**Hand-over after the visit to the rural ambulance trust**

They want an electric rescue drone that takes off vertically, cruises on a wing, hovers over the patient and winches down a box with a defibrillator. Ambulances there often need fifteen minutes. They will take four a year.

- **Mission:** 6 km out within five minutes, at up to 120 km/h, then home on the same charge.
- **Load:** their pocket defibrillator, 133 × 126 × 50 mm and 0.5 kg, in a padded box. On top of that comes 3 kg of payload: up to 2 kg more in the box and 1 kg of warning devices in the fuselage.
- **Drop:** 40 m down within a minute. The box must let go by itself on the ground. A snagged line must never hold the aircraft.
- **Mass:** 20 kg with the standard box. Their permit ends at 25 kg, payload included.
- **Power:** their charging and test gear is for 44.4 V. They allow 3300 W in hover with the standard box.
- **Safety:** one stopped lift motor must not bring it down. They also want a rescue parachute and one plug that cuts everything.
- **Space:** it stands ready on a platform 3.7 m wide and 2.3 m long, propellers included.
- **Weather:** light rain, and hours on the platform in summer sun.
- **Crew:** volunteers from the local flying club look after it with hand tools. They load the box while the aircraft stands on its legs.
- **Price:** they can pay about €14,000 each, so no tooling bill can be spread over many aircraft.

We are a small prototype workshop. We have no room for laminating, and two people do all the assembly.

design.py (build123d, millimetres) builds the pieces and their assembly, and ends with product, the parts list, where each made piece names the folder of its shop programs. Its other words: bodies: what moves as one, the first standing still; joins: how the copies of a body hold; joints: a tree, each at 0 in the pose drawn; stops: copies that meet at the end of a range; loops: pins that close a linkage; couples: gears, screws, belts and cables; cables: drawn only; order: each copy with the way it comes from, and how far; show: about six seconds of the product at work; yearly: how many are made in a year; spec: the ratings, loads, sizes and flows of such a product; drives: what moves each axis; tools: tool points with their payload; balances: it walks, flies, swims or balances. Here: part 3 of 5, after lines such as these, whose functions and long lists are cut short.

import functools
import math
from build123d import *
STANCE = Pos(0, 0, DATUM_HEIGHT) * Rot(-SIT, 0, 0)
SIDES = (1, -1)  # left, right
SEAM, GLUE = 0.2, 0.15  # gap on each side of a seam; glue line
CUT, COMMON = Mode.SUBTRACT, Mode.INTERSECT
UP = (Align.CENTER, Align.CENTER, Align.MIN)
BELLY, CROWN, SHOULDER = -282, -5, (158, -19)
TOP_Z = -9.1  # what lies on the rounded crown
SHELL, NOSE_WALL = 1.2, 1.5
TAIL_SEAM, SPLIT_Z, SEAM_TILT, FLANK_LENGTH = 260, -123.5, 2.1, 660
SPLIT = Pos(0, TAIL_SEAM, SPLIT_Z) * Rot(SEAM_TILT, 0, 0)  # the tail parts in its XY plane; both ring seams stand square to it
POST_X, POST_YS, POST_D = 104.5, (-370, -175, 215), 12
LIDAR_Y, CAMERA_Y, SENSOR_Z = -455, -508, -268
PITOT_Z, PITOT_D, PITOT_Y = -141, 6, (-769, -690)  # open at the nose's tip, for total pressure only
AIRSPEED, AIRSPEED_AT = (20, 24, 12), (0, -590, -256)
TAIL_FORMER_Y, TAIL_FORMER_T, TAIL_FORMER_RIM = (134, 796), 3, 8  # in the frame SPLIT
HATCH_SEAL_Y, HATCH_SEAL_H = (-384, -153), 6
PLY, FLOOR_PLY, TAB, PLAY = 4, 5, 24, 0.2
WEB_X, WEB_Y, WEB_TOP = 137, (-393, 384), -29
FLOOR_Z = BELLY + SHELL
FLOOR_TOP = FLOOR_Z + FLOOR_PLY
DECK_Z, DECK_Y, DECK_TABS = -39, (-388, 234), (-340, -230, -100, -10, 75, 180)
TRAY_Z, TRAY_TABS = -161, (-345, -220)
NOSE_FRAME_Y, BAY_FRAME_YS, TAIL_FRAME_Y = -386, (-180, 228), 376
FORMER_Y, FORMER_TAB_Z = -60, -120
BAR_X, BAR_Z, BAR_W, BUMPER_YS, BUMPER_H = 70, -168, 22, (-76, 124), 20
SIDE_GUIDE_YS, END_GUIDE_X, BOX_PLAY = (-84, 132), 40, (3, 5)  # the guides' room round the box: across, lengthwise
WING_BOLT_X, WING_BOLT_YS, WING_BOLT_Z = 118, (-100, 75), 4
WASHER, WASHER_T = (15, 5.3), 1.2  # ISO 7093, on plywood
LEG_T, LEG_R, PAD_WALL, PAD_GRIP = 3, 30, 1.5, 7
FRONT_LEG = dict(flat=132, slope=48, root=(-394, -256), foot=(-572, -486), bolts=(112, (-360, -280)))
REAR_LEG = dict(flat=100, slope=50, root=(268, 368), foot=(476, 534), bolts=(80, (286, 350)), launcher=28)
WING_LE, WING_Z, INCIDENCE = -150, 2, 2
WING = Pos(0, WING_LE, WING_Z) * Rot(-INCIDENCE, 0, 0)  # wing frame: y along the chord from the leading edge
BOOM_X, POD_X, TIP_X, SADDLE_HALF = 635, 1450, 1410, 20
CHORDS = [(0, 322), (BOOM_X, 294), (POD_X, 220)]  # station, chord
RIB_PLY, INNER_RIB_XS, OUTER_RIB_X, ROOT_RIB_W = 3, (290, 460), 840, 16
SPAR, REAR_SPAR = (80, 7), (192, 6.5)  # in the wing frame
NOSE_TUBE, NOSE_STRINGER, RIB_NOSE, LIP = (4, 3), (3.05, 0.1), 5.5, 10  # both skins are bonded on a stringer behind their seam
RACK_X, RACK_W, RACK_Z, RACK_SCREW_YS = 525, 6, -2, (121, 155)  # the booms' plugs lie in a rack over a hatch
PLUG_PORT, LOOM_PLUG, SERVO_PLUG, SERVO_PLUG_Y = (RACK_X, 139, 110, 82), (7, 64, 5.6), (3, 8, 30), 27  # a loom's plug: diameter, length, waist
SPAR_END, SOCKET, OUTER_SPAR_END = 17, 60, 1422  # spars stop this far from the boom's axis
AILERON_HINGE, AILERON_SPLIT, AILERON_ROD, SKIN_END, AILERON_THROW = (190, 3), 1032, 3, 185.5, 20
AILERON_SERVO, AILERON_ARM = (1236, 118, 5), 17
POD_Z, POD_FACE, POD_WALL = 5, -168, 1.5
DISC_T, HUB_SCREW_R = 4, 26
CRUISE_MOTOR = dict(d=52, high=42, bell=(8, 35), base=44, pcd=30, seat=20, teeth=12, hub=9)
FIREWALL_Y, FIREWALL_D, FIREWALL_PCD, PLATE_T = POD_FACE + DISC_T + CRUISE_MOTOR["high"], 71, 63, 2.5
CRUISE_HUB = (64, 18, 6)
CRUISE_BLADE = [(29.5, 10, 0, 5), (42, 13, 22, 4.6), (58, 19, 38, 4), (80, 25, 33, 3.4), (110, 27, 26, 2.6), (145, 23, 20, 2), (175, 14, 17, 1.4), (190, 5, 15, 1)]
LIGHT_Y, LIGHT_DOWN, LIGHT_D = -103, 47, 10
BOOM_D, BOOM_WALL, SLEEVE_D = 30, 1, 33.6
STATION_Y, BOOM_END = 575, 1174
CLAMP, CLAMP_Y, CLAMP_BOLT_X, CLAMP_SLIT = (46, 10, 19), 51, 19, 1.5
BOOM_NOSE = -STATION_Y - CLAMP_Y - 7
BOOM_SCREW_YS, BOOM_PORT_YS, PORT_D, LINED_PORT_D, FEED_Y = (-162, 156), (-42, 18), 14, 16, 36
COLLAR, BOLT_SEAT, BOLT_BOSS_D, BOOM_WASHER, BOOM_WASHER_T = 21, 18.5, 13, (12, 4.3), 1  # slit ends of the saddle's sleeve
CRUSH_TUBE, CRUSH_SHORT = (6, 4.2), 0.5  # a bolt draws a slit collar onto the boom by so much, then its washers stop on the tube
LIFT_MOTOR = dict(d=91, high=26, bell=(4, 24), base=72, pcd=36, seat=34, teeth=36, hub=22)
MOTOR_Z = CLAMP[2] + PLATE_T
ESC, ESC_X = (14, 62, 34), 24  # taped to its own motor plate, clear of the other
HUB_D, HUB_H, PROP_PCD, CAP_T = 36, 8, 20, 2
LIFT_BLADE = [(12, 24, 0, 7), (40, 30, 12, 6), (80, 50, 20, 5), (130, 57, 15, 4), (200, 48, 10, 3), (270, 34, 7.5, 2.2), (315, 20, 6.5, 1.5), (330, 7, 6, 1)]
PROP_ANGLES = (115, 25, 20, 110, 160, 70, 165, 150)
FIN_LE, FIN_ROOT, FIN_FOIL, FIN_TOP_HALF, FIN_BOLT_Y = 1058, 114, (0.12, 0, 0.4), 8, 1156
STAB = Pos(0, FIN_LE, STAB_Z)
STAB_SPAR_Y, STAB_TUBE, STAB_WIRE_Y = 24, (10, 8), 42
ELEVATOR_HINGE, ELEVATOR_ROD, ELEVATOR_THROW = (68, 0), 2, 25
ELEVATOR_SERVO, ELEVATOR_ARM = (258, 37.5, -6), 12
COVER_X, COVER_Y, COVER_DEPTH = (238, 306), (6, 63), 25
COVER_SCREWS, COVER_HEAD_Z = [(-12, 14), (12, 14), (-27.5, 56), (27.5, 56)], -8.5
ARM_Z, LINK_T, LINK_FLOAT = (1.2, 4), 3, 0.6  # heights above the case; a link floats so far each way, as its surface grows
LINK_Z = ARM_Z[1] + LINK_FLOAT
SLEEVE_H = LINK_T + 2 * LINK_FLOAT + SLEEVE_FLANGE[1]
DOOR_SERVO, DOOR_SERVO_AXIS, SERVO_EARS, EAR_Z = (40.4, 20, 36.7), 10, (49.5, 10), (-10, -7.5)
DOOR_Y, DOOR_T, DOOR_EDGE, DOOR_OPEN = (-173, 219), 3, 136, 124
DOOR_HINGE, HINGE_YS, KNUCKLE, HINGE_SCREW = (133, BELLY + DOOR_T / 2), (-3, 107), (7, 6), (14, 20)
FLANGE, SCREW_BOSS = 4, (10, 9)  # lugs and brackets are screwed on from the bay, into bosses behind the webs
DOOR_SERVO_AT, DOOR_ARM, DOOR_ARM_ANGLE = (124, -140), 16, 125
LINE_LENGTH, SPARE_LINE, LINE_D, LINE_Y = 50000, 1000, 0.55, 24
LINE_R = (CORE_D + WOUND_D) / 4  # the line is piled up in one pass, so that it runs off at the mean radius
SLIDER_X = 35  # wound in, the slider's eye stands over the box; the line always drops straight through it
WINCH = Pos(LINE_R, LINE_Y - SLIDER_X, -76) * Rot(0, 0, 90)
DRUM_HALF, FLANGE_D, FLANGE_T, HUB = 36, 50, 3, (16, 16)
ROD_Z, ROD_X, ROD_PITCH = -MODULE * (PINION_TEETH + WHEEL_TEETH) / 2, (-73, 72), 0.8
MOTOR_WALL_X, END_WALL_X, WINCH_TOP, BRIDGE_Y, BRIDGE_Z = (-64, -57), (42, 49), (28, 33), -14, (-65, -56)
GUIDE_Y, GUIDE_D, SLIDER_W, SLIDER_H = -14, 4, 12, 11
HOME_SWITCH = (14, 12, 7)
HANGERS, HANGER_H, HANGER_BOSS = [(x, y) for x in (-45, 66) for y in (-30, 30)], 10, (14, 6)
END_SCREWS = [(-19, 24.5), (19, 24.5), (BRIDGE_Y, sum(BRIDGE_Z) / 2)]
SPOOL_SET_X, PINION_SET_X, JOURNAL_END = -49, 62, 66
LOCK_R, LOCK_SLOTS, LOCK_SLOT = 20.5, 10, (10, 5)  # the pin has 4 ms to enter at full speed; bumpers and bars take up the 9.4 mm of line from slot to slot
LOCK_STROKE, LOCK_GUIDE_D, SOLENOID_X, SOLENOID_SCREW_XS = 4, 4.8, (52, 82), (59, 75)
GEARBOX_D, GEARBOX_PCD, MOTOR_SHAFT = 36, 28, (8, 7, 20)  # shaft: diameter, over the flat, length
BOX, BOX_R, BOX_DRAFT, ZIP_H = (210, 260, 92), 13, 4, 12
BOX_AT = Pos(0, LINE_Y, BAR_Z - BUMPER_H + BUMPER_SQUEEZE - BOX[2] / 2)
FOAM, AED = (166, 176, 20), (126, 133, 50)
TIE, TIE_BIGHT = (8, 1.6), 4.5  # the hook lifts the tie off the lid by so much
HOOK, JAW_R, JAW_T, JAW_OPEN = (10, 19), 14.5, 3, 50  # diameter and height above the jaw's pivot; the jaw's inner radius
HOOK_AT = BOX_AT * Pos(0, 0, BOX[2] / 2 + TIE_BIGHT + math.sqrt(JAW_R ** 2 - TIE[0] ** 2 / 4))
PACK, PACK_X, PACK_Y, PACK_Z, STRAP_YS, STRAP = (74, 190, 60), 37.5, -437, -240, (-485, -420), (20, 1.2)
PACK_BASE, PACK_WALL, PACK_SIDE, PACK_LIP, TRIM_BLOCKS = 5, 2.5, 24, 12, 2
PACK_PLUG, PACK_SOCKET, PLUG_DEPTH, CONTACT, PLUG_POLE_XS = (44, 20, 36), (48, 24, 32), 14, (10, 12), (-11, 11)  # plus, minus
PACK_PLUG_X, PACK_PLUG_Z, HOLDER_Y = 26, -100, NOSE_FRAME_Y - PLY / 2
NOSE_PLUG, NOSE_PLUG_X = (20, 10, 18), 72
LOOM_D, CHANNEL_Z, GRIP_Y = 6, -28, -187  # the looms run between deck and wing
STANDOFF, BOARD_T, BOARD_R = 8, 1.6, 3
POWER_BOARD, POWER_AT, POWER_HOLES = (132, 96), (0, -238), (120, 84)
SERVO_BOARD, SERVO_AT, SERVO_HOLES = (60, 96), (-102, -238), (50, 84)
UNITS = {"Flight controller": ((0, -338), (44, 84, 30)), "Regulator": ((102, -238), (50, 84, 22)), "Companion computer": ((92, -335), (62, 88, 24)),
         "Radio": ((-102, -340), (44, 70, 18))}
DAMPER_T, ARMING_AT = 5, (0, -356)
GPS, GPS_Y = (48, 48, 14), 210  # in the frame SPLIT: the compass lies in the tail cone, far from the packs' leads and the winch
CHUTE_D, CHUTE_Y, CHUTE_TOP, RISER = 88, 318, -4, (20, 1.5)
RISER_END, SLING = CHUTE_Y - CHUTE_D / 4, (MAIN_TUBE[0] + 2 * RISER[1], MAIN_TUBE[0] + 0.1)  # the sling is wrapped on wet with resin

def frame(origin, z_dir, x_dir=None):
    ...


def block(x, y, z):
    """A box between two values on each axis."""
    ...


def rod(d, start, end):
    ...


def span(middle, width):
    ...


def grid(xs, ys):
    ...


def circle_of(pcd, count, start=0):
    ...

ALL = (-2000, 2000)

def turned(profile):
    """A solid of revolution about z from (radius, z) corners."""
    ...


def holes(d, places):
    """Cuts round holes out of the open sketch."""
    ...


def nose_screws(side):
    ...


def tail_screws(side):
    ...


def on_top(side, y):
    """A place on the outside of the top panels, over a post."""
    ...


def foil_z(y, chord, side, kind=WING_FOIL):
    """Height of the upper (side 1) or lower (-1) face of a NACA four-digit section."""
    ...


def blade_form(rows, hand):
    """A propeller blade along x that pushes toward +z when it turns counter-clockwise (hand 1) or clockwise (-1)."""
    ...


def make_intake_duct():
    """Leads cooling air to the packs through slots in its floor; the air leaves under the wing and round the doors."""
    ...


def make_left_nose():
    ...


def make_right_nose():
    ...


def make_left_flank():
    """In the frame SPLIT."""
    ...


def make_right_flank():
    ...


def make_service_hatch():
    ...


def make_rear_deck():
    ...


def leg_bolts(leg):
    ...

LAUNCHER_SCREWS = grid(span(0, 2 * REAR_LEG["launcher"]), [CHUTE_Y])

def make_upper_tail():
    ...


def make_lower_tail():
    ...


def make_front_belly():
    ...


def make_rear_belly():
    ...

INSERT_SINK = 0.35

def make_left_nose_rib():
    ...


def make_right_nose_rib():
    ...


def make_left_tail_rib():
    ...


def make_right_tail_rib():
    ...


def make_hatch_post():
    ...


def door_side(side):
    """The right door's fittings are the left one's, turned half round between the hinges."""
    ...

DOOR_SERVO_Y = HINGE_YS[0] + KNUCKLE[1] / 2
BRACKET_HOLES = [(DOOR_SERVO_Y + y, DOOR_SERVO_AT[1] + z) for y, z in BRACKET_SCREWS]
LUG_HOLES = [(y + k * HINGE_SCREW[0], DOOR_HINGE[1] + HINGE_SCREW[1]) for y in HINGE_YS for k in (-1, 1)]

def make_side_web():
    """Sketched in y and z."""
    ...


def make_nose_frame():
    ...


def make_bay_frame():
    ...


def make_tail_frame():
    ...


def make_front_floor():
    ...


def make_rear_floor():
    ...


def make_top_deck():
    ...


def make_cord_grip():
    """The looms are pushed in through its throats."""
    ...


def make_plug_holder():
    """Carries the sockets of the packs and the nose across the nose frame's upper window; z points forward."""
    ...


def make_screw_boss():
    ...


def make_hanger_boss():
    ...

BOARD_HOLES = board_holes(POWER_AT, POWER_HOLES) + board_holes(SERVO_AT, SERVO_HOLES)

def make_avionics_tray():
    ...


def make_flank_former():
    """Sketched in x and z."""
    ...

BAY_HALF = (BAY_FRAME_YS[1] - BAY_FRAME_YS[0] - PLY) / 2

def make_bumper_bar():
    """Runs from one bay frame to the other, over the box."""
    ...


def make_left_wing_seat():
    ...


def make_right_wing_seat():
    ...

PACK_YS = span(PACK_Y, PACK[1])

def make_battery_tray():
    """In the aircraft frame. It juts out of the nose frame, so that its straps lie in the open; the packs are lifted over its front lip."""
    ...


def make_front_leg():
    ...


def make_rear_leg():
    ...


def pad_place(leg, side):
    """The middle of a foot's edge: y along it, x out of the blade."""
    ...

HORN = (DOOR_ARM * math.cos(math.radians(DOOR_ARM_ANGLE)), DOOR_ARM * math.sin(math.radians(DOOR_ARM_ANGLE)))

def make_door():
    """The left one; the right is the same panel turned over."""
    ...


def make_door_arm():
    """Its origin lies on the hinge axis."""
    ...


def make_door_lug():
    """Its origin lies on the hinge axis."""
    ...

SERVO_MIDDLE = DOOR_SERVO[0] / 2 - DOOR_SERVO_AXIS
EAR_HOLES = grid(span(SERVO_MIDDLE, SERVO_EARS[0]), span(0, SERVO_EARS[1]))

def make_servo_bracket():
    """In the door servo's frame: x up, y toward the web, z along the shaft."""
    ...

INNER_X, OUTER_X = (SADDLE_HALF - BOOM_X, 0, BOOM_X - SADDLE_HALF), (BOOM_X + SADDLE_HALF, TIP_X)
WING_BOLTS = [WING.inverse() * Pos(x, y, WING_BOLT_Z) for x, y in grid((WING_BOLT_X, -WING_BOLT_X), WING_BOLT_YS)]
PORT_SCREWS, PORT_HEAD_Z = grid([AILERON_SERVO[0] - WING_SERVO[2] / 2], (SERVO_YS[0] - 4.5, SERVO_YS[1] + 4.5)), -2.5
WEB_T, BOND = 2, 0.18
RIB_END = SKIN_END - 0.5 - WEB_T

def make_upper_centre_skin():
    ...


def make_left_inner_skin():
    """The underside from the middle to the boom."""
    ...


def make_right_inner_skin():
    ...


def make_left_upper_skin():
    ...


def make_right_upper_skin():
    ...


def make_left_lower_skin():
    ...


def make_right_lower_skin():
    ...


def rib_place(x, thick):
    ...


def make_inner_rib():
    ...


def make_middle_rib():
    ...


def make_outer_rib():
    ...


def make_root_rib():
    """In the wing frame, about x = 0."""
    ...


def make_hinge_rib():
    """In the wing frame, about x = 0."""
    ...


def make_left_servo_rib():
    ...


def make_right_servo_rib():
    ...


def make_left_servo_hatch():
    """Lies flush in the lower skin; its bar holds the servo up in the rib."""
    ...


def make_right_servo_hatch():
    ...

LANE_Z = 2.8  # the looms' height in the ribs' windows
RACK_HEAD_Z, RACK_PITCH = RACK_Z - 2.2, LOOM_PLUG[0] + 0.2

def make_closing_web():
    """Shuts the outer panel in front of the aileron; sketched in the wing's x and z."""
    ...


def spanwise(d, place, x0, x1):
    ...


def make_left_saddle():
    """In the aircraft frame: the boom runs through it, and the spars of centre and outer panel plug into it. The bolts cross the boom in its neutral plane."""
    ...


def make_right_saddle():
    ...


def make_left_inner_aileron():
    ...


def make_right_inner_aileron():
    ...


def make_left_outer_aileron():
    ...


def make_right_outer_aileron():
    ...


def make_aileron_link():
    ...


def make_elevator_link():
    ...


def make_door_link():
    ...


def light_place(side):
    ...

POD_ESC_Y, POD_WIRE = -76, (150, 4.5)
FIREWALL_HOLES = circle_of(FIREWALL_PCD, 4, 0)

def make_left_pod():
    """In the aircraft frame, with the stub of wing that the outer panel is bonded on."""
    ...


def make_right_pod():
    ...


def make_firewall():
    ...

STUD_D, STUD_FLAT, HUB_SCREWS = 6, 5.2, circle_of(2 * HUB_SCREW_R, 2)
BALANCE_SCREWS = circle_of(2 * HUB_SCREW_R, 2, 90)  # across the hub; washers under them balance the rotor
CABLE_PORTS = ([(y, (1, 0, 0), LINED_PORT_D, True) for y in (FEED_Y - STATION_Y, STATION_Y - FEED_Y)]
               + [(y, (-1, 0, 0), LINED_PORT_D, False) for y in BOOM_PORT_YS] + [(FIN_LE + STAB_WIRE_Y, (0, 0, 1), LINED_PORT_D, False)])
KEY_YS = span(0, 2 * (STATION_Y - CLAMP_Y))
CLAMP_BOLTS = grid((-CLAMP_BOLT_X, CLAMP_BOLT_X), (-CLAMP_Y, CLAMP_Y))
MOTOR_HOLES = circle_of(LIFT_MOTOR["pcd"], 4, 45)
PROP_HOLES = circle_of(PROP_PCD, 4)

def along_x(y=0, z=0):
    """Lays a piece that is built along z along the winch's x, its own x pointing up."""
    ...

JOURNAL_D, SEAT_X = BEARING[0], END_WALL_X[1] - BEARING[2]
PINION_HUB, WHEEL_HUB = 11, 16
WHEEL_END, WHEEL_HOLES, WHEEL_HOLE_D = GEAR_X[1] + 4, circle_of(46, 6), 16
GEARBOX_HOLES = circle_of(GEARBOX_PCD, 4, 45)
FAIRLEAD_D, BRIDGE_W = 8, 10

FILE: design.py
def outrunner_bell(motor, stud):
    (low, high), r, seat = motor["bell"], motor["d"] / 2, motor["seat"] / 2
    with BuildPart() as bell:
        add(turned([(0, 2.5), (4, 2.5), (4, high - 5.5), (seat, high - 5.5), (seat, high - 2.5), (r - 2.8, high - 3.5), (r - 2.8, low), (r, low), (r, high - 2.5),
                    (r - 3, high - 0.5), (seat, high), (seat, motor["high"]), (0, motor["high"])]))
        with BuildSketch(Plane.XY.offset(high - 4)):  # vents
            with PolarLocations((seat + r - 3) / 2, 8):
                Trapezoid(0.4 * r, r - seat - 8, 76, rotation=90)
        extrude(amount=5, mode=CUT)
        with Locations((0, 0, motor["high"])):
            if stud:
                Cylinder(STUD_D / 2, DISC_T + CRUISE_HUB[2] + 7, align=UP)
                with Locations((STUD_FLAT - STUD_D / 2, 0, 0)):
                    Box(STUD_D, STUD_D, DISC_T + CRUISE_HUB[2] + 7, align=(Align.MIN, Align.CENTER, Align.MIN), mode=CUT)
            else:
                Cylinder(2, 4, align=UP)  # centres the propeller
                with Locations(*PROP_HOLES):
                    Cylinder(1.5, 14, mode=CUT)  # M3
    return bell.part


def lift_propeller(hand):
    with BuildPart() as propeller:
        Cylinder(HUB_D / 2, HUB_H)
        with PolarLocations(0, 2):
            add(blade_form(LIFT_BLADE, hand))
        with BuildSketch():
            Circle(2.05)
            with Locations(*PROP_HOLES):
                Circle(1.6)
        extrude(amount=HUB_H, both=True, mode=CUT)
    return propeller.part


def cruise_propeller(hand):
    with BuildPart() as propeller:
        with BuildSketch():
            SlotOverall(*CRUISE_HUB[:2])
        extrude(amount=CRUISE_HUB[2] / 2, both=True)
        with PolarLocations(0, 2):
            add(blade_form(CRUISE_BLADE, hand))
        with BuildSketch():
            Circle(STUD_D / 2 + 0.05)
            with Locations(*HUB_SCREWS):
                Circle(1.6)
        extrude(amount=CRUISE_HUB[2], both=True, mode=CUT)
    return propeller.part


def case(size, radius=2.0):
    """A unit's plain housing, standing on z = 0."""
    with BuildPart() as piece:
        with BuildSketch():
            RectangleRounded(*size[:2], radius)
        extrude(amount=size[2])
    return piece.part


def speed_controller():
    with BuildPart() as esc:
        Box(*ESC)
        with Locations(*[(ESC[0] / 2, 0, 4 * k) for k in range(-3, 4)]):
            Box(4, ESC[1] - 10, 2, mode=CUT)  # cooling fins
    return esc.part


def flight_controller():
    size = UNITS["Flight controller"][1]
    with BuildPart() as unit:
        add(case((*size[:2], size[2] / 2), 4))
        add(case((size[0] - 6, size[0] - 6, size[2]), 3))  # isolated inertial sensors
    return unit.part


def make_damping_pad():
    size = UNITS["Flight controller"][1]
    with BuildPart() as pad:
        with BuildSketch():
            RectangleRounded(*size[:2], 4)
            RectangleRounded(size[0] - 20, size[1] - 24, 4, mode=CUT)
        extrude(amount=DAMPER_T)
    return pad.part


def servo_case(size, axis, ears=False):
    """The output's axis is z, the case hangs below z = 0."""
    with BuildPart() as piece:
        with Locations((size[0] / 2 - axis, 0, -size[2])):
            add(case(size, 1))
        if ears:
            with BuildSketch(Plane.XY.offset(EAR_Z[0])):
                with Locations((SERVO_MIDDLE, 0)):
                    RectangleRounded(SERVO_EARS[0] + 6, size[1], 1.5)
                holes(3.4, EAR_HOLES)
            extrude(amount=EAR_Z[1] - EAR_Z[0])
        Cylinder(2.55, 10, mode=CUT)
    return piece.part


def servo_output(arm):
    with BuildPart() as output:
        add(rod(5, (0, 0, -4.8), (0, 0, ARM_Z[1])))
        with BuildSketch(Plane.XY.offset(ARM_Z[0])):
            Circle(4)
            with Locations((arm / 2, 0)):
                SlotCenterToCenter(arm, 5.5)
            holes(2.5, [(arm, 0)])  # M2.5
        extrude(amount=ARM_Z[1] - ARM_Z[0])
    return output.part


WINCH_MOTOR_LENGTH = 92


def winch_motor():
    """The gearbox's face lies on z = 0."""
    r = GEARBOX_D / 2
    with BuildPart() as motor:
        add(turned([(0, -WINCH_MOTOR_LENGTH), (r - 2, -WINCH_MOTOR_LENGTH), (r - 2, -82), (r - 0.3, -82), (r - 0.3, -27), (r, -27), (r, 0), (11, 0), (11, 2.5),
                    (4.1, 2.5), (4.1, -7), (0, -7)]))
        with Locations(*GEARBOX_HOLES):
            Cylinder(1.5, 14, mode=CUT)  # M3
    return motor.part


def winch_shaft():
    d, flat, length = MOTOR_SHAFT
    with BuildPart() as shaft:
        add(rod(d, (0, 0, -6.8), (0, 0, length)))
        add(block((flat - d / 2, d), ALL, (5, length)), mode=CUT)
    return shaft.part


def solenoid():
    """In the winch's frame."""
    with BuildPart() as piece:
        add(block(SOLENOID_X, span(0, 16), (WINCH_TOP[0] - 14, WINCH_TOP[0])))
        add(spanwise(6.1, (0, LOCK_R), SOLENOID_X[0], SOLENOID_X[0] + 16 + LOCK_STROKE), mode=CUT)
        with Locations(*[(x, 0, WINCH_TOP[0]) for x in SOLENOID_SCREW_XS]):
            Cylinder(1.5, 8, mode=CUT)  # M3
    return piece.part


def plunger():
    with BuildPart() as piece:
        add(spanwise(4, (0, LOCK_R), DRUM_HALF + 0.5, SOLENOID_X[0]))
        add(spanwise(6, (0, LOCK_R), END_WALL_X[1], SOLENOID_X[0] + 16))
    return piece.part


def tube(size, z0, z1):
    return turned([(size[1] / 2, z0), (size[0] / 2, z0), (size[0] / 2, z1), (size[1] / 2, z1)])


def band(inside, thick, wide, radius):
    """A closed strap round a rounded rectangle; z runs across it."""
    with BuildPart() as piece:
        with BuildSketch():
            RectangleRounded(inside[0] + 2 * thick, inside[1] + 2 * thick, radius + thick)
            RectangleRounded(*inside, radius, mode=CUT)
        extrude(amount=wide / 2, both=True)
    return piece.part


def box_tie():
    (wide, thick), half, top = TIE, BOX[0] / 2 + 1.2, BOX[2] / 2
    with BuildPart() as tie:
        with BuildSketch():
            for grow, mode in ((thick, Mode.ADD), (0, CUT)):
                RectangleRounded(2 * (half + grow), 2 * (top + grow), BOX_R - 3 + grow, mode=mode)
                bight = [(half - BOX_R, 0), (half - BOX_R, top + grow), (JAW_T, top + TIE_BIGHT + grow)]
                Polygon(*bight, *[(-x, y) for x, y in bight[::-1]], align=None, mode=mode)
        extrude(amount=wide / 2, both=True)
        add(block((BOX[0] / 2 + 2, BOX[0] / 2 + 8), (4, 14), (-6, 6)))
    return tie.part


def release_hook():
    """Its origin is the jaw's pivot. The load latches the jaw; once the box stands and the line goes slack, it springs open."""
    r, high = HOOK[0] / 2, HOOK[1]
    with BuildPart() as hook:
        add(turned([(0, -3), (r, -3), (r, high - 6), (1.5, high), (0, high)]))
        with BuildSketch(Plane.YZ):  # two cheeks close the jaw's mouth
            Polygon((r - 3, 3), (r - 3, -3), (r, -JAW_R / 2), (r, -JAW_R - 1), (r + 3, -JAW_R - 1), (r + 3, -JAW_R / 2), align=None)
        extrude(amount=JAW_T, both=True)
        add(block(span(0, JAW_T + 0.2), ALL, (-2 * JAW_R, 4)), mode=CUT)
        add(spanwise(2, (0, 0), 1 - r, r - 1))
    return hook.part


def hook_jaw():
    toward = lambda angle: (-2 * JAW_R * math.sin(math.radians(angle)), -2 * JAW_R * math.cos(math.radians(angle)))
    with BuildPart() as jaw:
        with BuildSketch(Plane.YZ):
            Circle(JAW_R + JAW_T)
            Circle(JAW_R, mode=CUT)
            Rectangle(2 * JAW_T, JAW_R + 1, rotation=-42, align=(Align.CENTER, Align.MAX))
            Polygon((0, 0), toward(42), toward(-24), align=None, mode=COMMON)
            Circle(JAW_T)
            Circle(1.05, mode=CUT)
        extrude(amount=JAW_T / 2, both=True)
    return jaw.part


def fairlead():
    r, half = FAIRLEAD_D / 2, SLIDER_H / 2
    with BuildPart() as eyelet:
        add(tube((FAIRLEAD_D, 2.5), -half, half))
        fillet(eyelet.edges().filter_by(GeomType.CIRCLE).filter_by(lambda edge: edge.radius < r / 2), 2)
    return eyelet.part


LAUNCHER_HOLES = [(x, 0) for x, y in LAUNCHER_SCREWS]


def parachute():
    """With its two screws out, it lifts through the opening in the tail."""
    high = CHUTE_TOP - FLOOR_TOP
    with BuildPart() as launcher:
        add(turned([(0, 0), (CHUTE_D / 2 - 1, 0), (CHUTE_D / 2 - 1, high - 14), (CHUTE_D / 2, high - 14), (CHUTE_D / 2, high - 2), (CHUTE_D / 4, high), (0, high)]))
        with Locations(*LAUNCHER_HOLES):
            Cylinder(2.5, 12, align=UP, mode=CUT)  # M5
        add(Pos(0, -CHUTE_Y, TOP_Z - FLOOR_TOP) * block(span(0, RISER[0] + 1), (0, RISER_END), (0, RISER[1])), mode=CUT)
    return launcher.part


def parachute_riser():
    """Sewn to a sling round the main spar, over the balance point. It lies under tear-off tape on the wing, and goes in under the launcher's lid to the canopy's lines."""
    (wide, thick), r, chord = RISER, SLING[0] / 2, CHORDS[0][1]
    side_view = lambda y, z: tuple((WING * Pos(0, y, z)).position)[1:]
    with BuildPart() as riser:
        with BuildSketch(Plane.YZ):
            with BuildLine():
                ends = []
                for radius, lift in ((r, thick), (r + thick, 0)):
                    front = SPAR[0] + radius
                    wrap = CenterArc(side_view(*SPAR), radius, -90 - INCIDENCE, 90)
                    run = Spline([side_view(y, foil_z(y, chord, 1) + 0.1 + lift) for y in (front + (chord - front) * k / 10 for k in range(11))])
                    Line(wrap @ 1, run @ 0)
                    ends.append((wrap @ 0, Polyline(run @ 1, (TAIL_SEAM, TOP_Z + lift), (RISER_END, TOP_Z + lift)) @ 1))
                for end in zip(*ends):
                    Line(*end)
            make_face()
        extrude(amount=wide / 2, both=True)
    return riser.part


PLUG_POLES = grid(PLUG_POLE_XS, [0])
TRIGGER_POLES, TRIGGER_CONTACT = grid([0], (-5, 5)), 2  # these cut the parachute's trigger cell
ARMING_DEPTH, ARMING_FLANGE = 24, 4


def arming_socket():
    """The live half, with sunk contacts."""
    with BuildPart() as socket:
        with Locations((0, 0, -ARMING_DEPTH)):
            add(case((*PACK_PLUG[:2], ARMING_DEPTH)))
        add(case((PACK_PLUG[0] + 10, PACK_PLUG[1] + 10, ARMING_FLANGE)))
        with Locations(*PLUG_POLES):
            Cylinder(CONTACT[0] / 2, 2 * CONTACT[1], mode=CUT)
        with Locations(*TRIGGER_POLES):
            Cylinder(TRIGGER_CONTACT / 2, 2 * CONTACT[1], mode=CUT)
    return socket.part

def arming_plug():
    """Its cap covers the opening in the hatch, and its pull ring lies flat behind it."""
    cap = TOP_Z - DECK_Z
    with BuildPart() as plug:
        with Locations((0, 0, ARMING_FLANGE)):
            add(case((*PACK_PLUG[:2], cap - ARMING_FLANGE), 3))
            with Locations(*PLUG_POLES):
                Cylinder(CONTACT[0] / 2, 2 * CONTACT[1])
            with Locations(*TRIGGER_POLES):
                Cylinder(TRIGGER_CONTACT / 2, 2 * CONTACT[1])
        with BuildSketch(Plane.XY.offset(cap)):
            RectangleRounded(PACK_PLUG[0] + 12, PACK_PLUG[1] + 12, 8)
            with Locations((0, 30)):
                Circle(17)
                Circle(13, mode=CUT)
        extrude(amount=3)
    return plug.part


def keyed_body(grow):
    """The pack plug's body, from the floor of its socket outward; one corner is cut off as the key."""
    with BuildPart() as body:
        with BuildSketch(Plane.XY.offset(PACK_SOCKET[2] - PLUG_DEPTH)) as outline:
            Rectangle(PACK_PLUG[0] + 2 * grow, PACK_PLUG[1] + 2 * grow)
            chamfer(outline.vertices().group_by(Axis.X)[0].sort_by(Axis.Y)[-1], 4)
        extrude(amount=PACK_PLUG[2])
    return body.part


def pack_socket():
    """The airframe's half: its pins stand inside a shroud."""
    with BuildPart() as socket:
        add(case(PACK_SOCKET))
        add(keyed_body(0.1), mode=CUT)
        with Locations(*[(x, y, PACK_SOCKET[2] - PLUG_DEPTH) for x, y in PLUG_POLES]):
            Cylinder(CONTACT[0] / 2, CONTACT[1], align=UP)
    return socket.part


def pack_plug():
    """The pack's half, which is live: its contacts are sunk."""
    with BuildPart() as plug:
        add(keyed_body(0))
        with Locations(*[(x, y, PACK_SOCKET[2] - PLUG_DEPTH) for x, y in PLUG_POLES]):
            Cylinder(CONTACT[0] / 2, CONTACT[1] + 2, align=UP, mode=CUT)
    return plug.part


def loom_connector():
    """Its waist lies in a slot of the rack."""
    d, length, waist = LOOM_PLUG
    with BuildPart() as connector:
        Cylinder(d / 2, length)
        add(tube((d, waist), *span(0, RACK_W + 2 * PLAY)), mode=CUT)
    return connector.part


def port_liner():
    """Lines a cable hole, flush outside; the boom's axis is y, the hole's z."""
    along = lambda d: rod(d, (0, -BOOM_D, 0), (0, BOOM_D, 0))
    with BuildPart() as liner:
        Cylinder(LINED_PORT_D / 2 + 1, BOOM_D, align=UP)
        add(along(BOOM_D - 2 * BOOM_WALL), mode=COMMON)
        Cylinder(LINED_PORT_D / 2, BOOM_D, align=UP)
        add(along(BOOM_D - 0.1), mode=COMMON)
        add(along(BOOM_D - 2 * BOOM_WALL - 2), mode=CUT)
        Cylinder(LINED_PORT_D / 2 - 1.2, BOOM_D, align=UP, mode=CUT)
    return liner.part


def navigation_light():
    with BuildPart() as light:
        add(turned([(0, -9), (LIGHT_D / 2, -9), (LIGHT_D / 2, 0), (LIGHT_D / 2 + 1.2, 0), (LIGHT_D / 2 + 1.2, 1), (0, 1)]))
        with Locations((0, 0, -0.5)):
            Sphere(LIGHT_D / 2 - 0.5)
    return light.part


# ================================================================ standard parts
def with_socket(profile, top, key, depth):
    with BuildPart() as screw:
        add(turned(profile))
        with BuildSketch(Plane.XY.offset(top)):
            RegularPolygon(key / 2, 6, major_radius=False)
        extrude(amount=-depth, mode=CUT)
    return screw.part


def shank(d, length):
    return [(0, -length), (0.38 * d, -length), (d / 2, 0.12 * d - length), (d / 2, 0)]


def cap_screw(d, length):
    head, key = {2.5: (4.5, 2), 3: (5.5, 2.5), 5: (8.5, 4)}[d]
    return with_socket([*shank(d, length), (head / 2, 0), (head / 2, 0.9 * d), (0.45 * head, d), (0, d)], d, key, 0.55 * d)


def button_screw(d, length):
    head, high = 1.9 * d, 0.55 * d
    return with_socket([*shank(d, length), (head / 2, 0), (head / 2, 0.15 * high), (0.455 * head, 0.4 * high), (0.2 * head, high), (0, high)], high, {3: 2, 4: 2.5, 5: 3}[d], 0.35 * d)


def set_screw(d, length):
    return with_socket([*shank(d, length), (0, 0)], 0, d / 2, d / 2)


def tapping_screw(d, length):
    head, high = 1.9 * d, 0.83 * d
    with BuildPart() as screw:
        add(turned([(0, -length), (0.1 * d, -length), (d / 2, 0.8 * d - length), (d / 2, 0), (head / 2, 0), (head / 2, 0.58 * high), (0.33 * head, high), (0, high)]))
        with Locations((0, 0, high)):
            Box(d, d / 4, high, mode=CUT)
            Box(d / 4, d, high, mode=CUT)
    return screw.part


def hexagon(flats, high, bore, collar=0.0):
    with BuildPart() as nut:
        with BuildSketch():
            RegularPolygon(flats / 2, 6, major_radius=False)
        extrude(amount=high)
        add(turned([(0, 0), (flats / 2, 0), (0.6 * flats, 0.075 * flats), (0.6 * flats, high - 0.075 * flats), (flats / 2, high), (0, high)]), mode=COMMON)
        if collar:
            Cylinder(0.47 * flats, high + collar, align=UP)
        Cylinder(bore / 2, 4 * (high + collar), mode=CUT)
    return nut.part


def lock_nut(d):
    flats, high, collar = {3: (5.5, 2.4, 1.6), 4: (7, 3.2, 1.8), 5: (8, 4.7, 1.5), 6: (10, 5.2, 1.8)}[d]
    return hexagon(flats, high, d, collar)


def boom_plug():
    bore, sleeve = BOOM_D / 2 - BOOM_WALL, BOOM_D / 2 - BOOM_WALL - 1.2
    with BuildPart() as plug:
        add(turned([(0, 0), (sleeve - 1.6, 0), (sleeve - 1.6, -13), (sleeve, -13), (sleeve, 0), (BOOM_D / 2, 0), (BOOM_D / 2, 2.4), (BOOM_D / 2 - 1.6, 4), (0, 4)]))
        with Locations(*[(0, 0, -2.8 * k) for k in range(1, 5)]):
            add(tube((2 * bore + 0.08, 2 * sleeve - 1), 0, 0.9))  # ribs
    return plug.part


def insert(d, length):
    return tube((d + 1, d), -length, 0)


# ================================================================ places, in the aircraft frame; left copies come first
HERE, OVER, ROUND = Location(), Rot(0, 180, 0), Rot(0, 0, 180)
LEFT, AFT, ABOVE = Vector(1, 0, 0), Vector(0, 1, 0), Vector(0, 0, 1)
RIGHT, FORE, BELOW = -LEFT, -AFT, -ABOVE


def across(y, thick=PLY):
    """Stands a sheet that is sketched in x and z across the aircraft, centred on y."""
    return Plane.XZ.offset(-y - thick / 2).location


def both_ways(y, place):
    """A piece on the left, and its twin turned half round about the upright through y."""
    return [place, Pos(0, y, 0) * ROUND * Pos(0, -y, 0) * place]


def spar_place(parent, x, place, side=1):
    return parent * frame((side * x, *place), (side, 0, 0))


def linkage(servo, hinge, arm, way):
    """Places of a servo's output, its link and the link's two screws; arm and horn are parallel and of one length."""
    pivot = (servo.inverse() * Pos(hinge)).position
    toward = (servo.inverse() * Pos(servo.position + way)).position
    tip, span_to = toward.normalized() * arm, Vector(pivot.X, pivot.Y)
    top = Vector(0, 0, ARM_Z[1] + SLEEVE_H)
    return dict(servo=servo, hinge=servo * Pos(span_to), output=servo * frame((0, 0, 0), ABOVE, toward), link=servo * frame(tip + (0, 0, LINK_Z), ABOVE, span_to),
                arm_screw=servo * Pos(tip + top), horn_screw=servo * Pos(tip + span_to + top))


def turn(place, way):
    """A direction of a local frame, seen from its parent."""
    return (place * Pos(way)).position - place.position


def at(place, *point):
    return (place * Pos(*point)).position


DOOR_SERVO_FRAME = frame((DOOR_SERVO_AT[0], DOOR_SERVO_Y, DOOR_SERVO_AT[1]), AFT, ABOVE)
LINKAGES = {
    **{f"{name} aileron": linkage(WING * frame((side * AILERON_SERVO[0], *AILERON_SERVO[1:]), side * LEFT, AFT), at(WING, 0, *AILERON_HINGE), AILERON_ARM, turn(WING, BELOW))
       for name, side in zip(("left", "right"), SIDES)},
    **{f"{name} elevator": linkage(STAB * frame((side * ELEVATOR_SERVO[0], *ELEVATOR_SERVO[1:]), side * RIGHT, AFT), at(STAB, 0, *ELEVATOR_HINGE), ELEVATOR_ARM, BELOW)
       for name, side in zip(("left", "right"), SIDES)},
    **{f"{name} door": linkage(door_side(side) * DOOR_SERVO_FRAME, (side * DOOR_HINGE[0], 0, DOOR_HINGE[1]), DOOR_ARM, Vector(side * HORN[0], 0, HORN[1]))
       for name, side in zip(("left", "right"), SIDES)},
}
AILERONS, ELEVATORS, DOORS = (list(LINKAGES.values())[k:k + 2] for k in (0, 2, 4))
HINGES = [door_side(side) * Pos(DOOR_HINGE[0], y, DOOR_HINGE[1]) for side in SIDES for y in HINGE_YS]
POSTS = [(side, y) for y in POST_YS for side in SIDES]
NOSE_SCREWS, TAIL_SCREWS = ([place for side in SIDES for place in screws(side)] for screws in (nose_screws, tail_screws))
LEG_BOLTS = leg_bolts(FRONT_LEG) + leg_bolts(REAR_LEG)

# the four stations, and at each the upper and the lower drive; a drive's z points from the boom to its propeller
CORNERS = [(side, end) for side in SIDES for end in (-1, 1)]
STATIONS = [Pos(side * BOOM_X, end * STATION_Y, 0) for side, end in CORNERS]
LIFTS = [station * flip for station in STATIONS for flip in (HERE, OVER)]
HANDS = [side * end * level for side, end in CORNERS for level in (1, -1)]  # 1: counter-clockwise from above
LIFT_MOTORS = [lift * Pos(0, 0, MOTOR_Z) for lift in LIFTS]
LIFT_ROTORS = [motor * Rot(0, 0, level * angle) for motor, angle, level in zip(LIFT_MOTORS, PROP_ANGLES, SIDES * 4)]
PROPELLERS = [rotor * Pos(0, 0, LIFT_MOTOR["high"] + HUB_H / 2) * flip for rotor, flip in zip(LIFT_ROTORS, (HERE, OVER) * 4)]
CRUISE = [frame((side * POD_X, FIREWALL_Y, POD_Z), FORE, ABOVE) for side in SIDES]
CRUISE_ROTORS = [motor * Rot(0, 0, 90) for motor in CRUISE]
CRUISE_HUBS = [rotor * Pos(0, 0, CRUISE_MOTOR["high"] + DISC_T) for rotor in CRUISE_ROTORS]
BOOM_BOLTS, FIN_BOLTS = ([frame((side * BOOM_X, y, 0), side * LEFT) for side in SIDES for y in ys] for ys in (BOOM_SCREW_YS, [FIN_BOLT_Y]))
SPOOL, LEAD_SCREW = along_x(), along_x(0, ROD_Z)
BEARINGS = [SPOOL * Pos(0, 0, SEAT_X), LEAD_SCREW * Pos(0, 0, MOTOR_WALL_X[0]), LEAD_SCREW * Pos(0, 0, SEAT_X)]
BOX_FLOOR = SHELL - BOX[2] / 2
BOARD_Z = TRAY_Z + STANDOFF
CRUSH_LENGTH, BOLT_FACE = 2 * BOLT_SEAT - CRUSH_SHORT, Pos(0, 0, BOLT_SEAT + BOOM_WASHER_T)
HOLDER = frame((0, HOLDER_Y, PACK_PLUG_Z), FORE, LEFT)
PACK_PLUGS = [HOLDER * Pos(side * PACK_PLUG_X, 0, 0) for side in SIDES]
GPS_PLACE = SPLIT * Pos(0, GPS_Y, TAIL_FORMER_T / 2)
HOME_PLACE = WINCH * Pos(SLIDER_X - 1, BRIDGE_Y + (BRIDGE_W + HOME_SWITCH[1]) / 2, BRIDGE_Z[0])
TAIL_PLUG = (FIN_LE + STAB_WIRE_Y + 10, -7)

PLACES = {
    # fuselage skin
    **{name: [HERE] for name in ("Left nose", "Right nose", "Intake duct", "Service hatch", "Rear deck", "Left nose rib", "Right nose rib", "Left tail rib", "Right tail rib")},
    **{name: [SPLIT] for name in ("Left flank", "Right flank", "Upper tail", "Lower tail")},
    "Front belly": [Pos(0, 0, BELLY)],
    "Rear belly": [Pos(0, 0, BELLY)],
    "Tail former": [SPLIT * Pos(0, 0, -TAIL_FORMER_T / 2)],
    "Hatch seal": both_ways(sum(HATCH_SEAL_Y) / 2, HERE),
    "Hatch post": [Pos(side * POST_X, y, DECK_Z) * (HERE if side > 0 else ROUND) for side, y in POSTS],
    "Post insert": [on_top(side, y) * Pos(0, 0, -SHELL - 0.02) for side, y in POSTS],
    "Hatch screw": [on_top(side, y) for side, y in POSTS],
    "Seam insert": [place * Pos(0, 0, -wall - INSERT_SINK) for places, wall in ((NOSE_SCREWS, NOSE_WALL), (TAIL_SCREWS, SHELL)) for place in places],
    "Seam screw": [place * Pos(0, 0, -0.1) for place in NOSE_SCREWS] + [place * Pos(0, 0, 0.1) for place in TAIL_SCREWS],
    # frame and legs
    "Side web": [Plane.YZ.offset(x).location for x in (WEB_X, -WEB_X - PLY)],
    "Nose frame": [across(NOSE_FRAME_Y)],
    "Bay frame": [across(y) for y in BAY_FRAME_YS],
    "Tail frame": [across(TAIL_FRAME_Y)],
    "Front floor": [Pos(0, 0, FLOOR_Z)],
    "Rear floor": [Pos(0, 0, FLOOR_Z)],
    "Top deck": [Pos(0, 0, DECK_Z - PLY)],
    "Avionics tray": [Pos(0, 0, TRAY_Z - PLY)],
    "Flank former": both_ways(FORMER_Y, across(FORMER_Y)),
    "Cord grip": [Pos(0, GRIP_Y, DECK_Z)],
    "Bumper bar": [Pos(side * BAR_X, LINE_Y, BAR_Z) for side in SIDES],
    "Bumper": [Pos(x, y, BAR_Z - BUMPER_H) for x, y in grid((BAR_X, -BAR_X), BUMPER_YS)],
    "Side guide": [place for y in SIDE_GUIDE_YS for place in both_ways(y, frame((WEB_X, y - PLY / 2, 0), AFT, RIGHT))],
    "End guide": [frame((side * END_GUIDE_X + end * PLY / 2, LINE_Y + end * BAY_HALF, 0), end * RIGHT, end * FORE) for end in (-1, 1) for side in SIDES],
    **{name: [HERE] for name in ("Left wing seat", "Right wing seat", "Front leg", "Rear leg")},
    "Front foot pad": [pad_place(FRONT_LEG, side) for side in SIDES],
    "Rear foot pad": [pad_place(REAR_LEG, side) for side in SIDES],
    "Leg bolt": [Pos(x, y, BELLY - LEG_T) * OVER for x, y in LEG_BOLTS],
    "Leg washer": [Pos(x, y, FLOOR_TOP) for x, y in LEG_BOLTS],
    "Leg nut": [Pos(x, y, FLOOR_TOP + WASHER_T) for x, y in LEG_BOLTS],
    # belly doors
    "Door": [Pos(0, 0, BELLY), Pos(0, 0, BELLY + DOOR_T) * OVER],
    "Door arm": HINGES,
    "Door lug": HINGES,
    "Door pin": [hinge * frame((0, -6, 0), AFT) for hinge in HINGES],
    "Screw boss": [door_side(side) * frame((WEB_X + PLY, y, z), LEFT) for side in SIDES for y, z in LUG_HOLES + BRACKET_HOLES],
    "Lug screw": [door_side(side) * frame((WEB_X - FLANGE, y, z), RIGHT) for side in SIDES for y, z in LUG_HOLES],
    "Bracket screw": [door_side(side) * frame((WEB_X - FLANGE, y, z), RIGHT) for side in SIDES for y, z in BRACKET_HOLES],
    "Servo bracket": [door["servo"] for door in DOORS],
    "Door servo": [door["servo"] for door in DOORS],
    "Door servo arm": [door["output"] for door in DOORS],
    "Servo screw": [door["servo"] * Pos(x, y, EAR_Z[1]) for door in DOORS for x, y in EAR_HOLES],
    "Door link": [door["link"] for door in DOORS],
    "Arm screw": [bars["arm_screw"] for bars in LINKAGES.values()],
    "Horn screw": [bars["horn_screw"] for bars in LINKAGES.values()],
    "Link sleeve": [bars[screw] for screw in ("arm_screw", "horn_screw") for bars in LINKAGES.values()],
    # wing
    **{name: [WING] for name in ("Upper centre skin", "Left inner skin", "Right inner skin", "Left upper skin", "Right upper skin", "Left lower skin", "Right lower skin",
                                 "Left servo rib", "Right servo rib", "Left servo hatch", "Right servo hatch", "Left plug hatch", "Right plug hatch",
                                 "Left inner aileron", "Right inner aileron", "Left outer aileron", "Right outer aileron")},
    **{name: [HERE] for name in ("Left saddle", "Right saddle", "Left pod", "Right pod")},
    "Main spar": [spar_place(WING, 0, SPAR)],
    "Rear spar": [spar_place(WING, 0, REAR_SPAR)],
    "Outer spar": [spar_place(WING, BOOM_X + SPAR_END, SPAR, side) for side in SIDES],
    "Aileron rod": [spar_place(WING, BOOM_X + SPAR_END, AILERON_HINGE, side) for side in SIDES],
    "Centre stringer": [spar_place(WING, 0, NOSE_STRINGER)],
    "Outer stringer": [spar_place(WING, sum(OUTER_X) / 2, NOSE_STRINGER, side) for side in SIDES],
    "Plug rack": [WING * Pos(side * RACK_X, 0, 0) for side in SIDES],
    "Plug hatch screw": [WING * Pos(side * RACK_X, y, RACK_HEAD_Z) * OVER for side in SIDES for y in RACK_SCREW_YS],
    "Loom connector": [frame((side * RACK_X, y, LANE_Z + level * RACK_PITCH / 2), LEFT) for side in SIDES for y in BOOM_PORT_YS for level in SIDES],
    "Servo connector": [*[frame((side * RACK_X - SERVO_PLUG[2] / 2, SERVO_PLUG_Y, LANE_Z), LEFT, AFT) for side in SIDES],
                        *[frame((side * BOOM_X, *TAIL_PLUG), AFT, ABOVE) for side in SIDES]],
    "Root rib": [WING * Pos(side * WING_BOLT_X, 0, 0) for side in SIDES],
    "Inner rib": [rib_place(side * INNER_RIB_XS[0], RIB_PLY) for side in SIDES],
    "Middle rib": [rib_place(side * INNER_RIB_XS[1], RIB_PLY) for side in SIDES],
    "Outer rib": [rib_place(side * OUTER_RIB_X, RIB_PLY) for side in SIDES],
    "Hinge rib": [WING * Pos(side * AILERON_SPLIT, 0, 0) for side in SIDES],
    "Closing web": [WING * place for place in both_ways(RIB_END + WEB_T / 2, across(RIB_END + WEB_T / 2, WEB_T))],
    "Aileron servo": [bars["servo"] for bars in AILERONS],
    "Aileron servo arm": [bars["output"] for bars in AILERONS],
    "Aileron link": [bars["link"] for bars in AILERONS],
    "Servo hatch screw": [WING * Pos(side * x, y, PORT_HEAD_Z) * OVER for side in SIDES for x, y in PORT_SCREWS],
    "Wing bolt": [WING * place for place in WING_BOLTS],
    "Wing washer": [WING * place * Pos(0, 0, DECK_Z - PLY - WING_BOLT_Z) * OVER for place in WING_BOLTS],
    "Wing nut": [WING * place * Pos(0, 0, DECK_Z - PLY - WING_BOLT_Z - WASHER_T) * OVER for place in WING_BOLTS],
    # cruise drives
    "Firewall": [motor * Pos(0, 0, -PLATE_T) for motor in CRUISE],
    "Pod insert": [motor * Pos(x, y, -PLATE_T) for motor in CRUISE for x, y in FIREWALL_HOLES],
    "Firewall screw": [motor * Pos(x, y, 0) for motor in CRUISE for x, y in FIREWALL_HOLES],
    "Cruise motor base": [motor * Rot(0, 0, 45) for motor in CRUISE],
    "Cruise motor windings": CRUISE,
    "Cruise motor bell": CRUISE_ROTORS,
    "Cruise motor screw": [motor * Pos(x, y, -PLATE_T) * OVER for motor in CRUISE for x, y in circle_of(CRUISE_MOTOR["pcd"], 4)],
    "Spinner disc": [hub * Pos(0, 0, -DISC_T) for hub in CRUISE_HUBS],
    **{f"{name} cruise propeller": [hub * Pos(0, 0, CRUISE_HUB[2] / 2)] for name, hub in zip(("Left", "Right"), CRUISE_HUBS)},
    "Hub screw": [hub * Pos(x, y, CRUISE_HUB[2]) for hub in CRUISE_HUBS for x, y in HUB_SCREWS],
    "Balance screw": [hub * Pos(x, y, 0) for hub in CRUISE_HUBS for x, y in BALANCE_SCREWS],
    "Propeller nut": [hub * Pos(0, 0, CRUISE_HUB[2]) for hub in CRUISE_HUBS],
    "Speed controller": [lift * Pos(ESC_X, 0, CLAMP[2] - ESC[2] / 2 - GLUE) for lift in LIFTS] + [Pos(side * POD_X, POD_ESC_Y, POD_Z) for side in SIDES],
    "Red light": [light_place(1)],
    "Green light": [light_place(-1)],
    # booms and lift stations
    "Left boom": [Pos(BOOM_X, 0, 0)],
    "Right boom": [Pos(-BOOM_X, 0, 0)],
    "Boom plug": [frame((side * BOOM_X, y, 0), way) for y, way in ((BOOM_NOSE, FORE), (BOOM_END, AFT)) for side in SIDES],
    "Boom bolt": [bolt * BOLT_FACE for bolt in BOOM_BOLTS],
    "Boom crush tube": BOOM_BOLTS,
    "Boom washer": [bolt * flip * Pos(0, 0, BOLT_SEAT) for bolt in BOOM_BOLTS + FIN_BOLTS for flip in (HERE, OVER)],
    "Port liner": [Pos(side * BOOM_X, y, 0) * Rot(0, 90 * side * way * wx, 0) for side in SIDES for y, (wx, _, _), _, through in CABLE_PORTS for way in SIDES[:1 + through]],
    "Boom nut": [bolt * OVER * BOLT_FACE for bolt in BOOM_BOLTS],
    "Key screw": [Pos(side * BOOM_X, y, CLAMP[2] - 0.2) for side in SIDES for y in KEY_YS],
    "Wire boot": [station * frame((0, CLAMP_Y + CLAMP[1] / 2 + 0.5, 0), AFT) for station in STATIONS[::2]],
    "Tube clamp": [station * Pos(0, y, 0) * Rot(90, 0, 0) for station in STATIONS for y in (-CLAMP_Y, CLAMP_Y)],
    "Motor plate": [lift * Pos(0, 0, CLAMP[2]) for lift in LIFTS],
    "Clamp bolt": [station * Pos(x, y, MOTOR_Z) for station in STATIONS for x, y in CLAMP_BOLTS],
    "Clamp nut": [station * Pos(x, y, -MOTOR_Z) * OVER for station in STATIONS for x, y in CLAMP_BOLTS],
    "Lift motor base": LIFT_MOTORS,
    "Lift motor windings": LIFT_MOTORS,
    "Lift motor bell": LIFT_ROTORS,
    "Lift motor screw": [motor * Pos(x, y, -PLATE_T) * OVER for motor in LIFT_MOTORS for x, y in MOTOR_HOLES],
    "CCW propeller": [place for place, hand in zip(PROPELLERS, HANDS) if hand > 0],
    "CW propeller": [place for place, hand in zip(PROPELLERS, HANDS) if hand < 0],
    "Propeller cap": [rotor * Pos(0, 0, LIFT_MOTOR["high"] + HUB_H) for rotor in LIFT_ROTORS],
    "Propeller screw": [rotor * Pos(x, y, LIFT_MOTOR["high"] + HUB_H + CAP_T) for rotor in LIFT_ROTORS for x, y in PROP_HOLES],
    # tail
    "Left fin": [Pos(BOOM_X, FIN_LE, 0)],
    "Right fin": [Pos(-BOOM_X, FIN_LE, 0)],
    "Fin bolt": [bolt * BOLT_FACE for bolt in FIN_BOLTS],
    "Fin crush tube": FIN_BOLTS,
    "Fin nut": [bolt * OVER * BOLT_FACE for bolt in FIN_BOLTS],
    **{name: [STAB] for name in ("Left stabiliser", "Right stabiliser", "Left elevator", "Right elevator")},
    "Outer stabiliser": [STAB, STAB * OVER],
    "Outer elevator": [STAB, STAB * OVER],
    "Tail spar": [spar_place(STAB, 0, (STAB_SPAR_Y, 0))],
    "Elevator rod": [spar_place(STAB, 0, ELEVATOR_HINGE)],
    "Servo cover": [STAB * Pos(side * sum(COVER_X) / 2, 0, 0) for side in SIDES],
    "Cover screw": [STAB * Pos(side * sum(COVER_X) / 2 + x, y, COVER_HEAD_Z) * OVER for side in SIDES for x, y in COVER_SCREWS],
    "Elevator servo": [bars["servo"] for bars in ELEVATORS],
    "Elevator servo arm": [bars["output"] for bars in ELEVATORS],
    "Elevator link": [bars["link"] for bars in ELEVATORS],
    # winch
    **{name: [WINCH] for name in ("Winch frame", "Winch end wall", "Lock solenoid", "Lock plunger")},
    **{name: [SPOOL] for name in ("Spool", "Pinion", "Wound line")},
    "Winch motor": [SPOOL * Pos(0, 0, MOTOR_WALL_X[0])],
    "Winch shaft": [SPOOL * Pos(0, 0, MOTOR_WALL_X[0])],
    "Gearbox screw": [SPOOL * Pos(x, y, MOTOR_WALL_X[1]) for x, y in GEARBOX_HOLES],
    "Spool set screw": [SPOOL * frame((HUB[0] / 2, 0, SPOOL_SET_X), LEFT)],
    "Pinion set screw": [SPOOL * frame((PINION_HUB / 2, 0, PINION_SET_X), LEFT)],
    "Bearing outer ring": BEARINGS,
    "Bearing inner ring": BEARINGS,
    "Gear wheel": [LEAD_SCREW],
    "Lead screw": [LEAD_SCREW * Pos(0, 0, ROD_X[1])],
    "Lead screw nut": [LEAD_SCREW * Pos(0, 0, MOTOR_WALL_X[0]) * OVER, LEAD_SCREW * Pos(0, 0, WHEEL_END)],
    "Guide rod": [along_x(GUIDE_Y, ROD_Z) * Pos(0, 0, (MOTOR_WALL_X[1] + END_WALL_X[0]) / 2)],
    "Line slider": [WINCH * Pos(SLIDER_X, 0, ROD_Z)],
    "Slider nut": [LEAD_SCREW * Pos(0, 0, SLIDER_X + SLIDER_W / 2)],
    "Fairlead": [WINCH * Pos(SLIDER_X, LINE_R, ROD_Z)],
    "Home switch": [HOME_PLACE],
    "End wall screw": [WINCH * frame((END_WALL_X[1], y, z), LEFT) for y, z in END_SCREWS],
    "Solenoid screw": [WINCH * Pos(x, 0, WINCH_TOP[1] - 2) for x in SOLENOID_SCREW_XS],
    "Hanger boss": [WINCH * Pos(x, y, WINCH_TOP[1] + PLY) for x, y in HANGERS],
    "Hanger insert": [WINCH * Pos(x, y, WINCH_TOP[1] + PLY + HANGER_BOSS[1]) for x, y in HANGERS],
    "Hanger screw": [WINCH * Pos(x, y, WINCH_TOP[1] - HANGER_H) * OVER for x, y in HANGERS],
    # delivery box
    "Box shell": [BOX_AT, BOX_AT * OVER],
    "Zip": [BOX_AT],
    "Box tie": [BOX_AT * Rot(90, 0, 0)],
    "Release hook": [HOOK_AT],
    "Hook jaw": [HOOK_AT],
    "Foam pad": [BOX_AT * flip * Pos(0, 0, BOX_FLOOR) for flip in (OVER, HERE)],
    "Foam cradle": [BOX_AT * Pos(0, 0, BOX_FLOOR + FOAM[2])],
    "Defibrillator": [BOX_AT * Pos(0, 0, -AED[2] / 2)],
    # supply and avionics
    "Battery tray": [HERE],
    "Trim block": [frame((0, PACK_YS[1] + (k + 1) * FOAM[2], PACK_Z), FORE, LEFT) for k in range(TRIM_BLOCKS)],
    "Battery pack": [Pos(side * PACK_X, PACK_Y, PACK_Z) for side in SIDES],
    "Battery strap": [Pos(0, y, PACK_Z + (PACK[2] - PACK_BASE) / 2) * Rot(90, 0, 0) for y in STRAP_YS],
    "Plug holder": [HOLDER],
    "Nose socket": [HOLDER * Pos(NOSE_PLUG_X, 0, 0)],
    "Nose plug": [HOLDER * Pos(NOSE_PLUG_X, 0, NOSE_PLUG[2])],
    "Pack socket": PACK_PLUGS,
    "Pack plug": PACK_PLUGS,
    "Power board": [Pos(*POWER_AT, BOARD_Z)],
    "Servo board": [Pos(*SERVO_AT, BOARD_Z)],
    "Standoff": [Pos(x, y, TRAY_Z) for x, y in BOARD_HOLES],
    "Standoff screw": [Pos(x, y, TRAY_Z - PLY) * OVER for x, y in BOARD_HOLES],
    "Board screw": [Pos(x, y, BOARD_Z + BOARD_T) for x, y in BOARD_HOLES],
    **{name: [Pos(*place, TRAY_Z + DAMPER_T * (name == "Flight controller"))] for name, (place, size) in UNITS.items()},
    "Damping pad": [Pos(*UNITS["Flight controller"][0], TRAY_Z)],
    "Satellite receiver": [GPS_PLACE],
    "Airspeed sensor": [Pos(AIRSPEED_AT)],
    "Arming socket": [Pos(*ARMING_AT, DECK_Z)],
    "Arming plug": [Pos(*ARMING_AT, DECK_Z)],
    "Rangefinder": [Pos(0, LIDAR_Y, SENSOR_Z)],
    "Camera": [Pos(0, CAMERA_Y, SENSOR_Z)],
    "Pitot tube": [frame((0, 0, PITOT_Z), AFT)],
    "Parachute": [Pos(0, CHUTE_Y, FLOOR_TOP)],
    "Parachute riser": [HERE],
    "Spar sling": [spar_place(WING, 0, SPAR)],
    "Launcher screw": [Pos(x, y, BELLY - LEG_T) * OVER for x, y in LAUNCHER_SCREWS],
}
CENTRE_SPAR, OUTER_SPAR, HINGE_ROD = 2 * (BOOM_X - SPAR_END), OUTER_SPAR_END - BOOM_X - SPAR_END, TIP_X + 7 - BOOM_X - SPAR_END
TAIL_SPAR, TAIL_ROD, GUIDE_LENGTH = 2 * BOOM_X + 8, 2 * BOOM_X - 2, END_WALL_X[0] - MOTOR_WALL_X[1] + 9
CENTRE_STRINGER, OUTER_STRINGER = (xs[-1] - xs[0] - 2 * (LIP + 1) for xs in (INNER_X, OUTER_X))


def copies(name, piece):
    return [STANCE * place * piece for place in PLACES[name]]


if __name__ == "__main__":
    assembly = Compound(children=[
        *copies("Left nose", make_left_nose()),  # Left nose
        *copies("Right nose", make_right_nose()),  # Right nose
        *copies("Intake duct", make_intake_duct()),  # Intake duct
        *copies("Left flank", make_left_flank()),  # Left flank
        *copies("Right flank", make_right_flank()),  # Right flank
        *copies("Service hatch", make_service_hatch()),  # Service hatch
        *copies("Rear deck", make_rear_deck()),  # Rear deck
        *copies("Upper tail", make_upper_tail()),  # Upper tail
        *copies("Lower tail", make_lower_tail()),  # Lower tail
        *copies("Front belly", make_front_belly()),  # Front belly
        *copies("Rear belly", make_rear_belly()),  # Rear belly
        *copies("Left nose rib", make_left_nose_rib()),  # Left nose rib
        *copies("Right nose rib", make_right_nose_rib()),  # Right nose rib
        *copies("Left tail rib", make_left_tail_rib()),  # Left tail rib
        *copies("Right tail rib", make_right_tail_rib()),  # Right tail rib
        *copies("Hatch post", make_hatch_post()),  # Hatch post
        *copies("Side web", make_side_web()),  # Side web
        *copies("Nose frame", make_nose_frame()),  # Nose frame
        *copies("Bay frame", make_bay_frame()),  # Bay frame
        *copies("Tail frame", make_tail_frame()),  # Tail frame
        *copies("Front floor", make_front_floor()),  # Front floor
        *copies("Rear floor", make_rear_floor()),  # Rear floor
        *copies("Top deck", make_top_deck()),  # Top deck
        *copies("Cord grip", make_cord_grip()),  # Cord grip
        *copies("Plug holder", make_plug_holder()),  # Plug holder
        *copies("Screw boss", make_screw_boss()),  # Screw boss
        *copies("Hanger boss", make_hanger_boss()),  # Hanger boss
        *copies("Avionics tray", make_avionics_tray()),  # Avionics tray
        *copies("Flank former", make_flank_former()),  # Flank former
        *copies("Bumper bar", make_bumper_bar()),  # Bumper bar

        *copies("Left wing seat", make_left_wing_seat()),  # Left wing seat
        *copies("Right wing seat", make_right_wing_seat()),  # Right wing seat
        *copies("Battery tray", make_battery_tray()),  # Battery tray
        *copies("Front leg", make_front_leg()),  # Front leg
        *copies("Rear leg", make_rear_leg()),  # Rear leg
        *copies("Door", make_door()),  # Door
        *copies("Door arm", make_door_arm()),  # Door arm
        *copies("Door lug", make_door_lug()),  # Door lug
        *copies("Servo bracket", make_servo_bracket()),  # Servo bracket
        *copies("Upper centre skin", make_upper_centre_skin()),  # Upper centre skin
        *copies("Left inner skin", make_left_inner_skin()),  # Left inner skin
        *copies("Right inner skin", make_right_inner_skin()),  # Right inner skin
        *copies("Left upper skin", make_left_upper_skin()),  # Left upper skin
        *copies("Right upper skin", make_right_upper_skin()),  # Right upper skin
        *copies("Left lower skin", make_left_lower_skin()),  # Left lower skin
        *copies("Right lower skin", make_right_lower_skin()),  # Right lower skin
        *copies("Inner rib", make_inner_rib()),  # Inner rib
        *copies("Middle rib", make_middle_rib()),  # Middle rib
        *copies("Outer rib", make_outer_rib()),  # Outer rib
        *copies("Root rib", make_root_rib()),  # Root rib
        *copies("Hinge rib", make_hinge_rib()),  # Hinge rib
        *copies("Left servo rib", make_left_servo_rib()),  # Left servo rib
        *copies("Right servo rib", make_right_servo_rib()),  # Right servo rib
        *copies("Left servo hatch", make_left_servo_hatch()),  # Left servo hatch
        *copies("Right servo hatch", make_right_servo_hatch()),  # Right servo hatch
        *copies("Closing web", make_closing_web()),  # Closing web
        *copies("Left saddle", make_left_saddle()),  # Left saddle
        *copies("Right saddle", make_right_saddle()),  # Right saddle
        *copies("Left inner aileron", make_left_inner_aileron()),  # Left inner aileron
        *copies("Right inner aileron", make_right_inner_aileron()),  # Right inner aileron
        *copies("Left outer aileron", make_left_outer_aileron()),  # Left outer aileron
        *copies("Right outer aileron", make_right_outer_aileron()),  # Right outer aileron
        *copies("Aileron link", make_aileron_link()),  # Aileron link
        *copies("Elevator link", make_elevator_link()),  # Elevator link
        *copies("Door link", make_door_link()),  # Door link
        *copies("Left pod", make_left_pod()),  # Left pod
        *copies("Right pod", make_right_pod()),  # Right pod
        *copies("Firewall", make_firewall()),  # Firewall
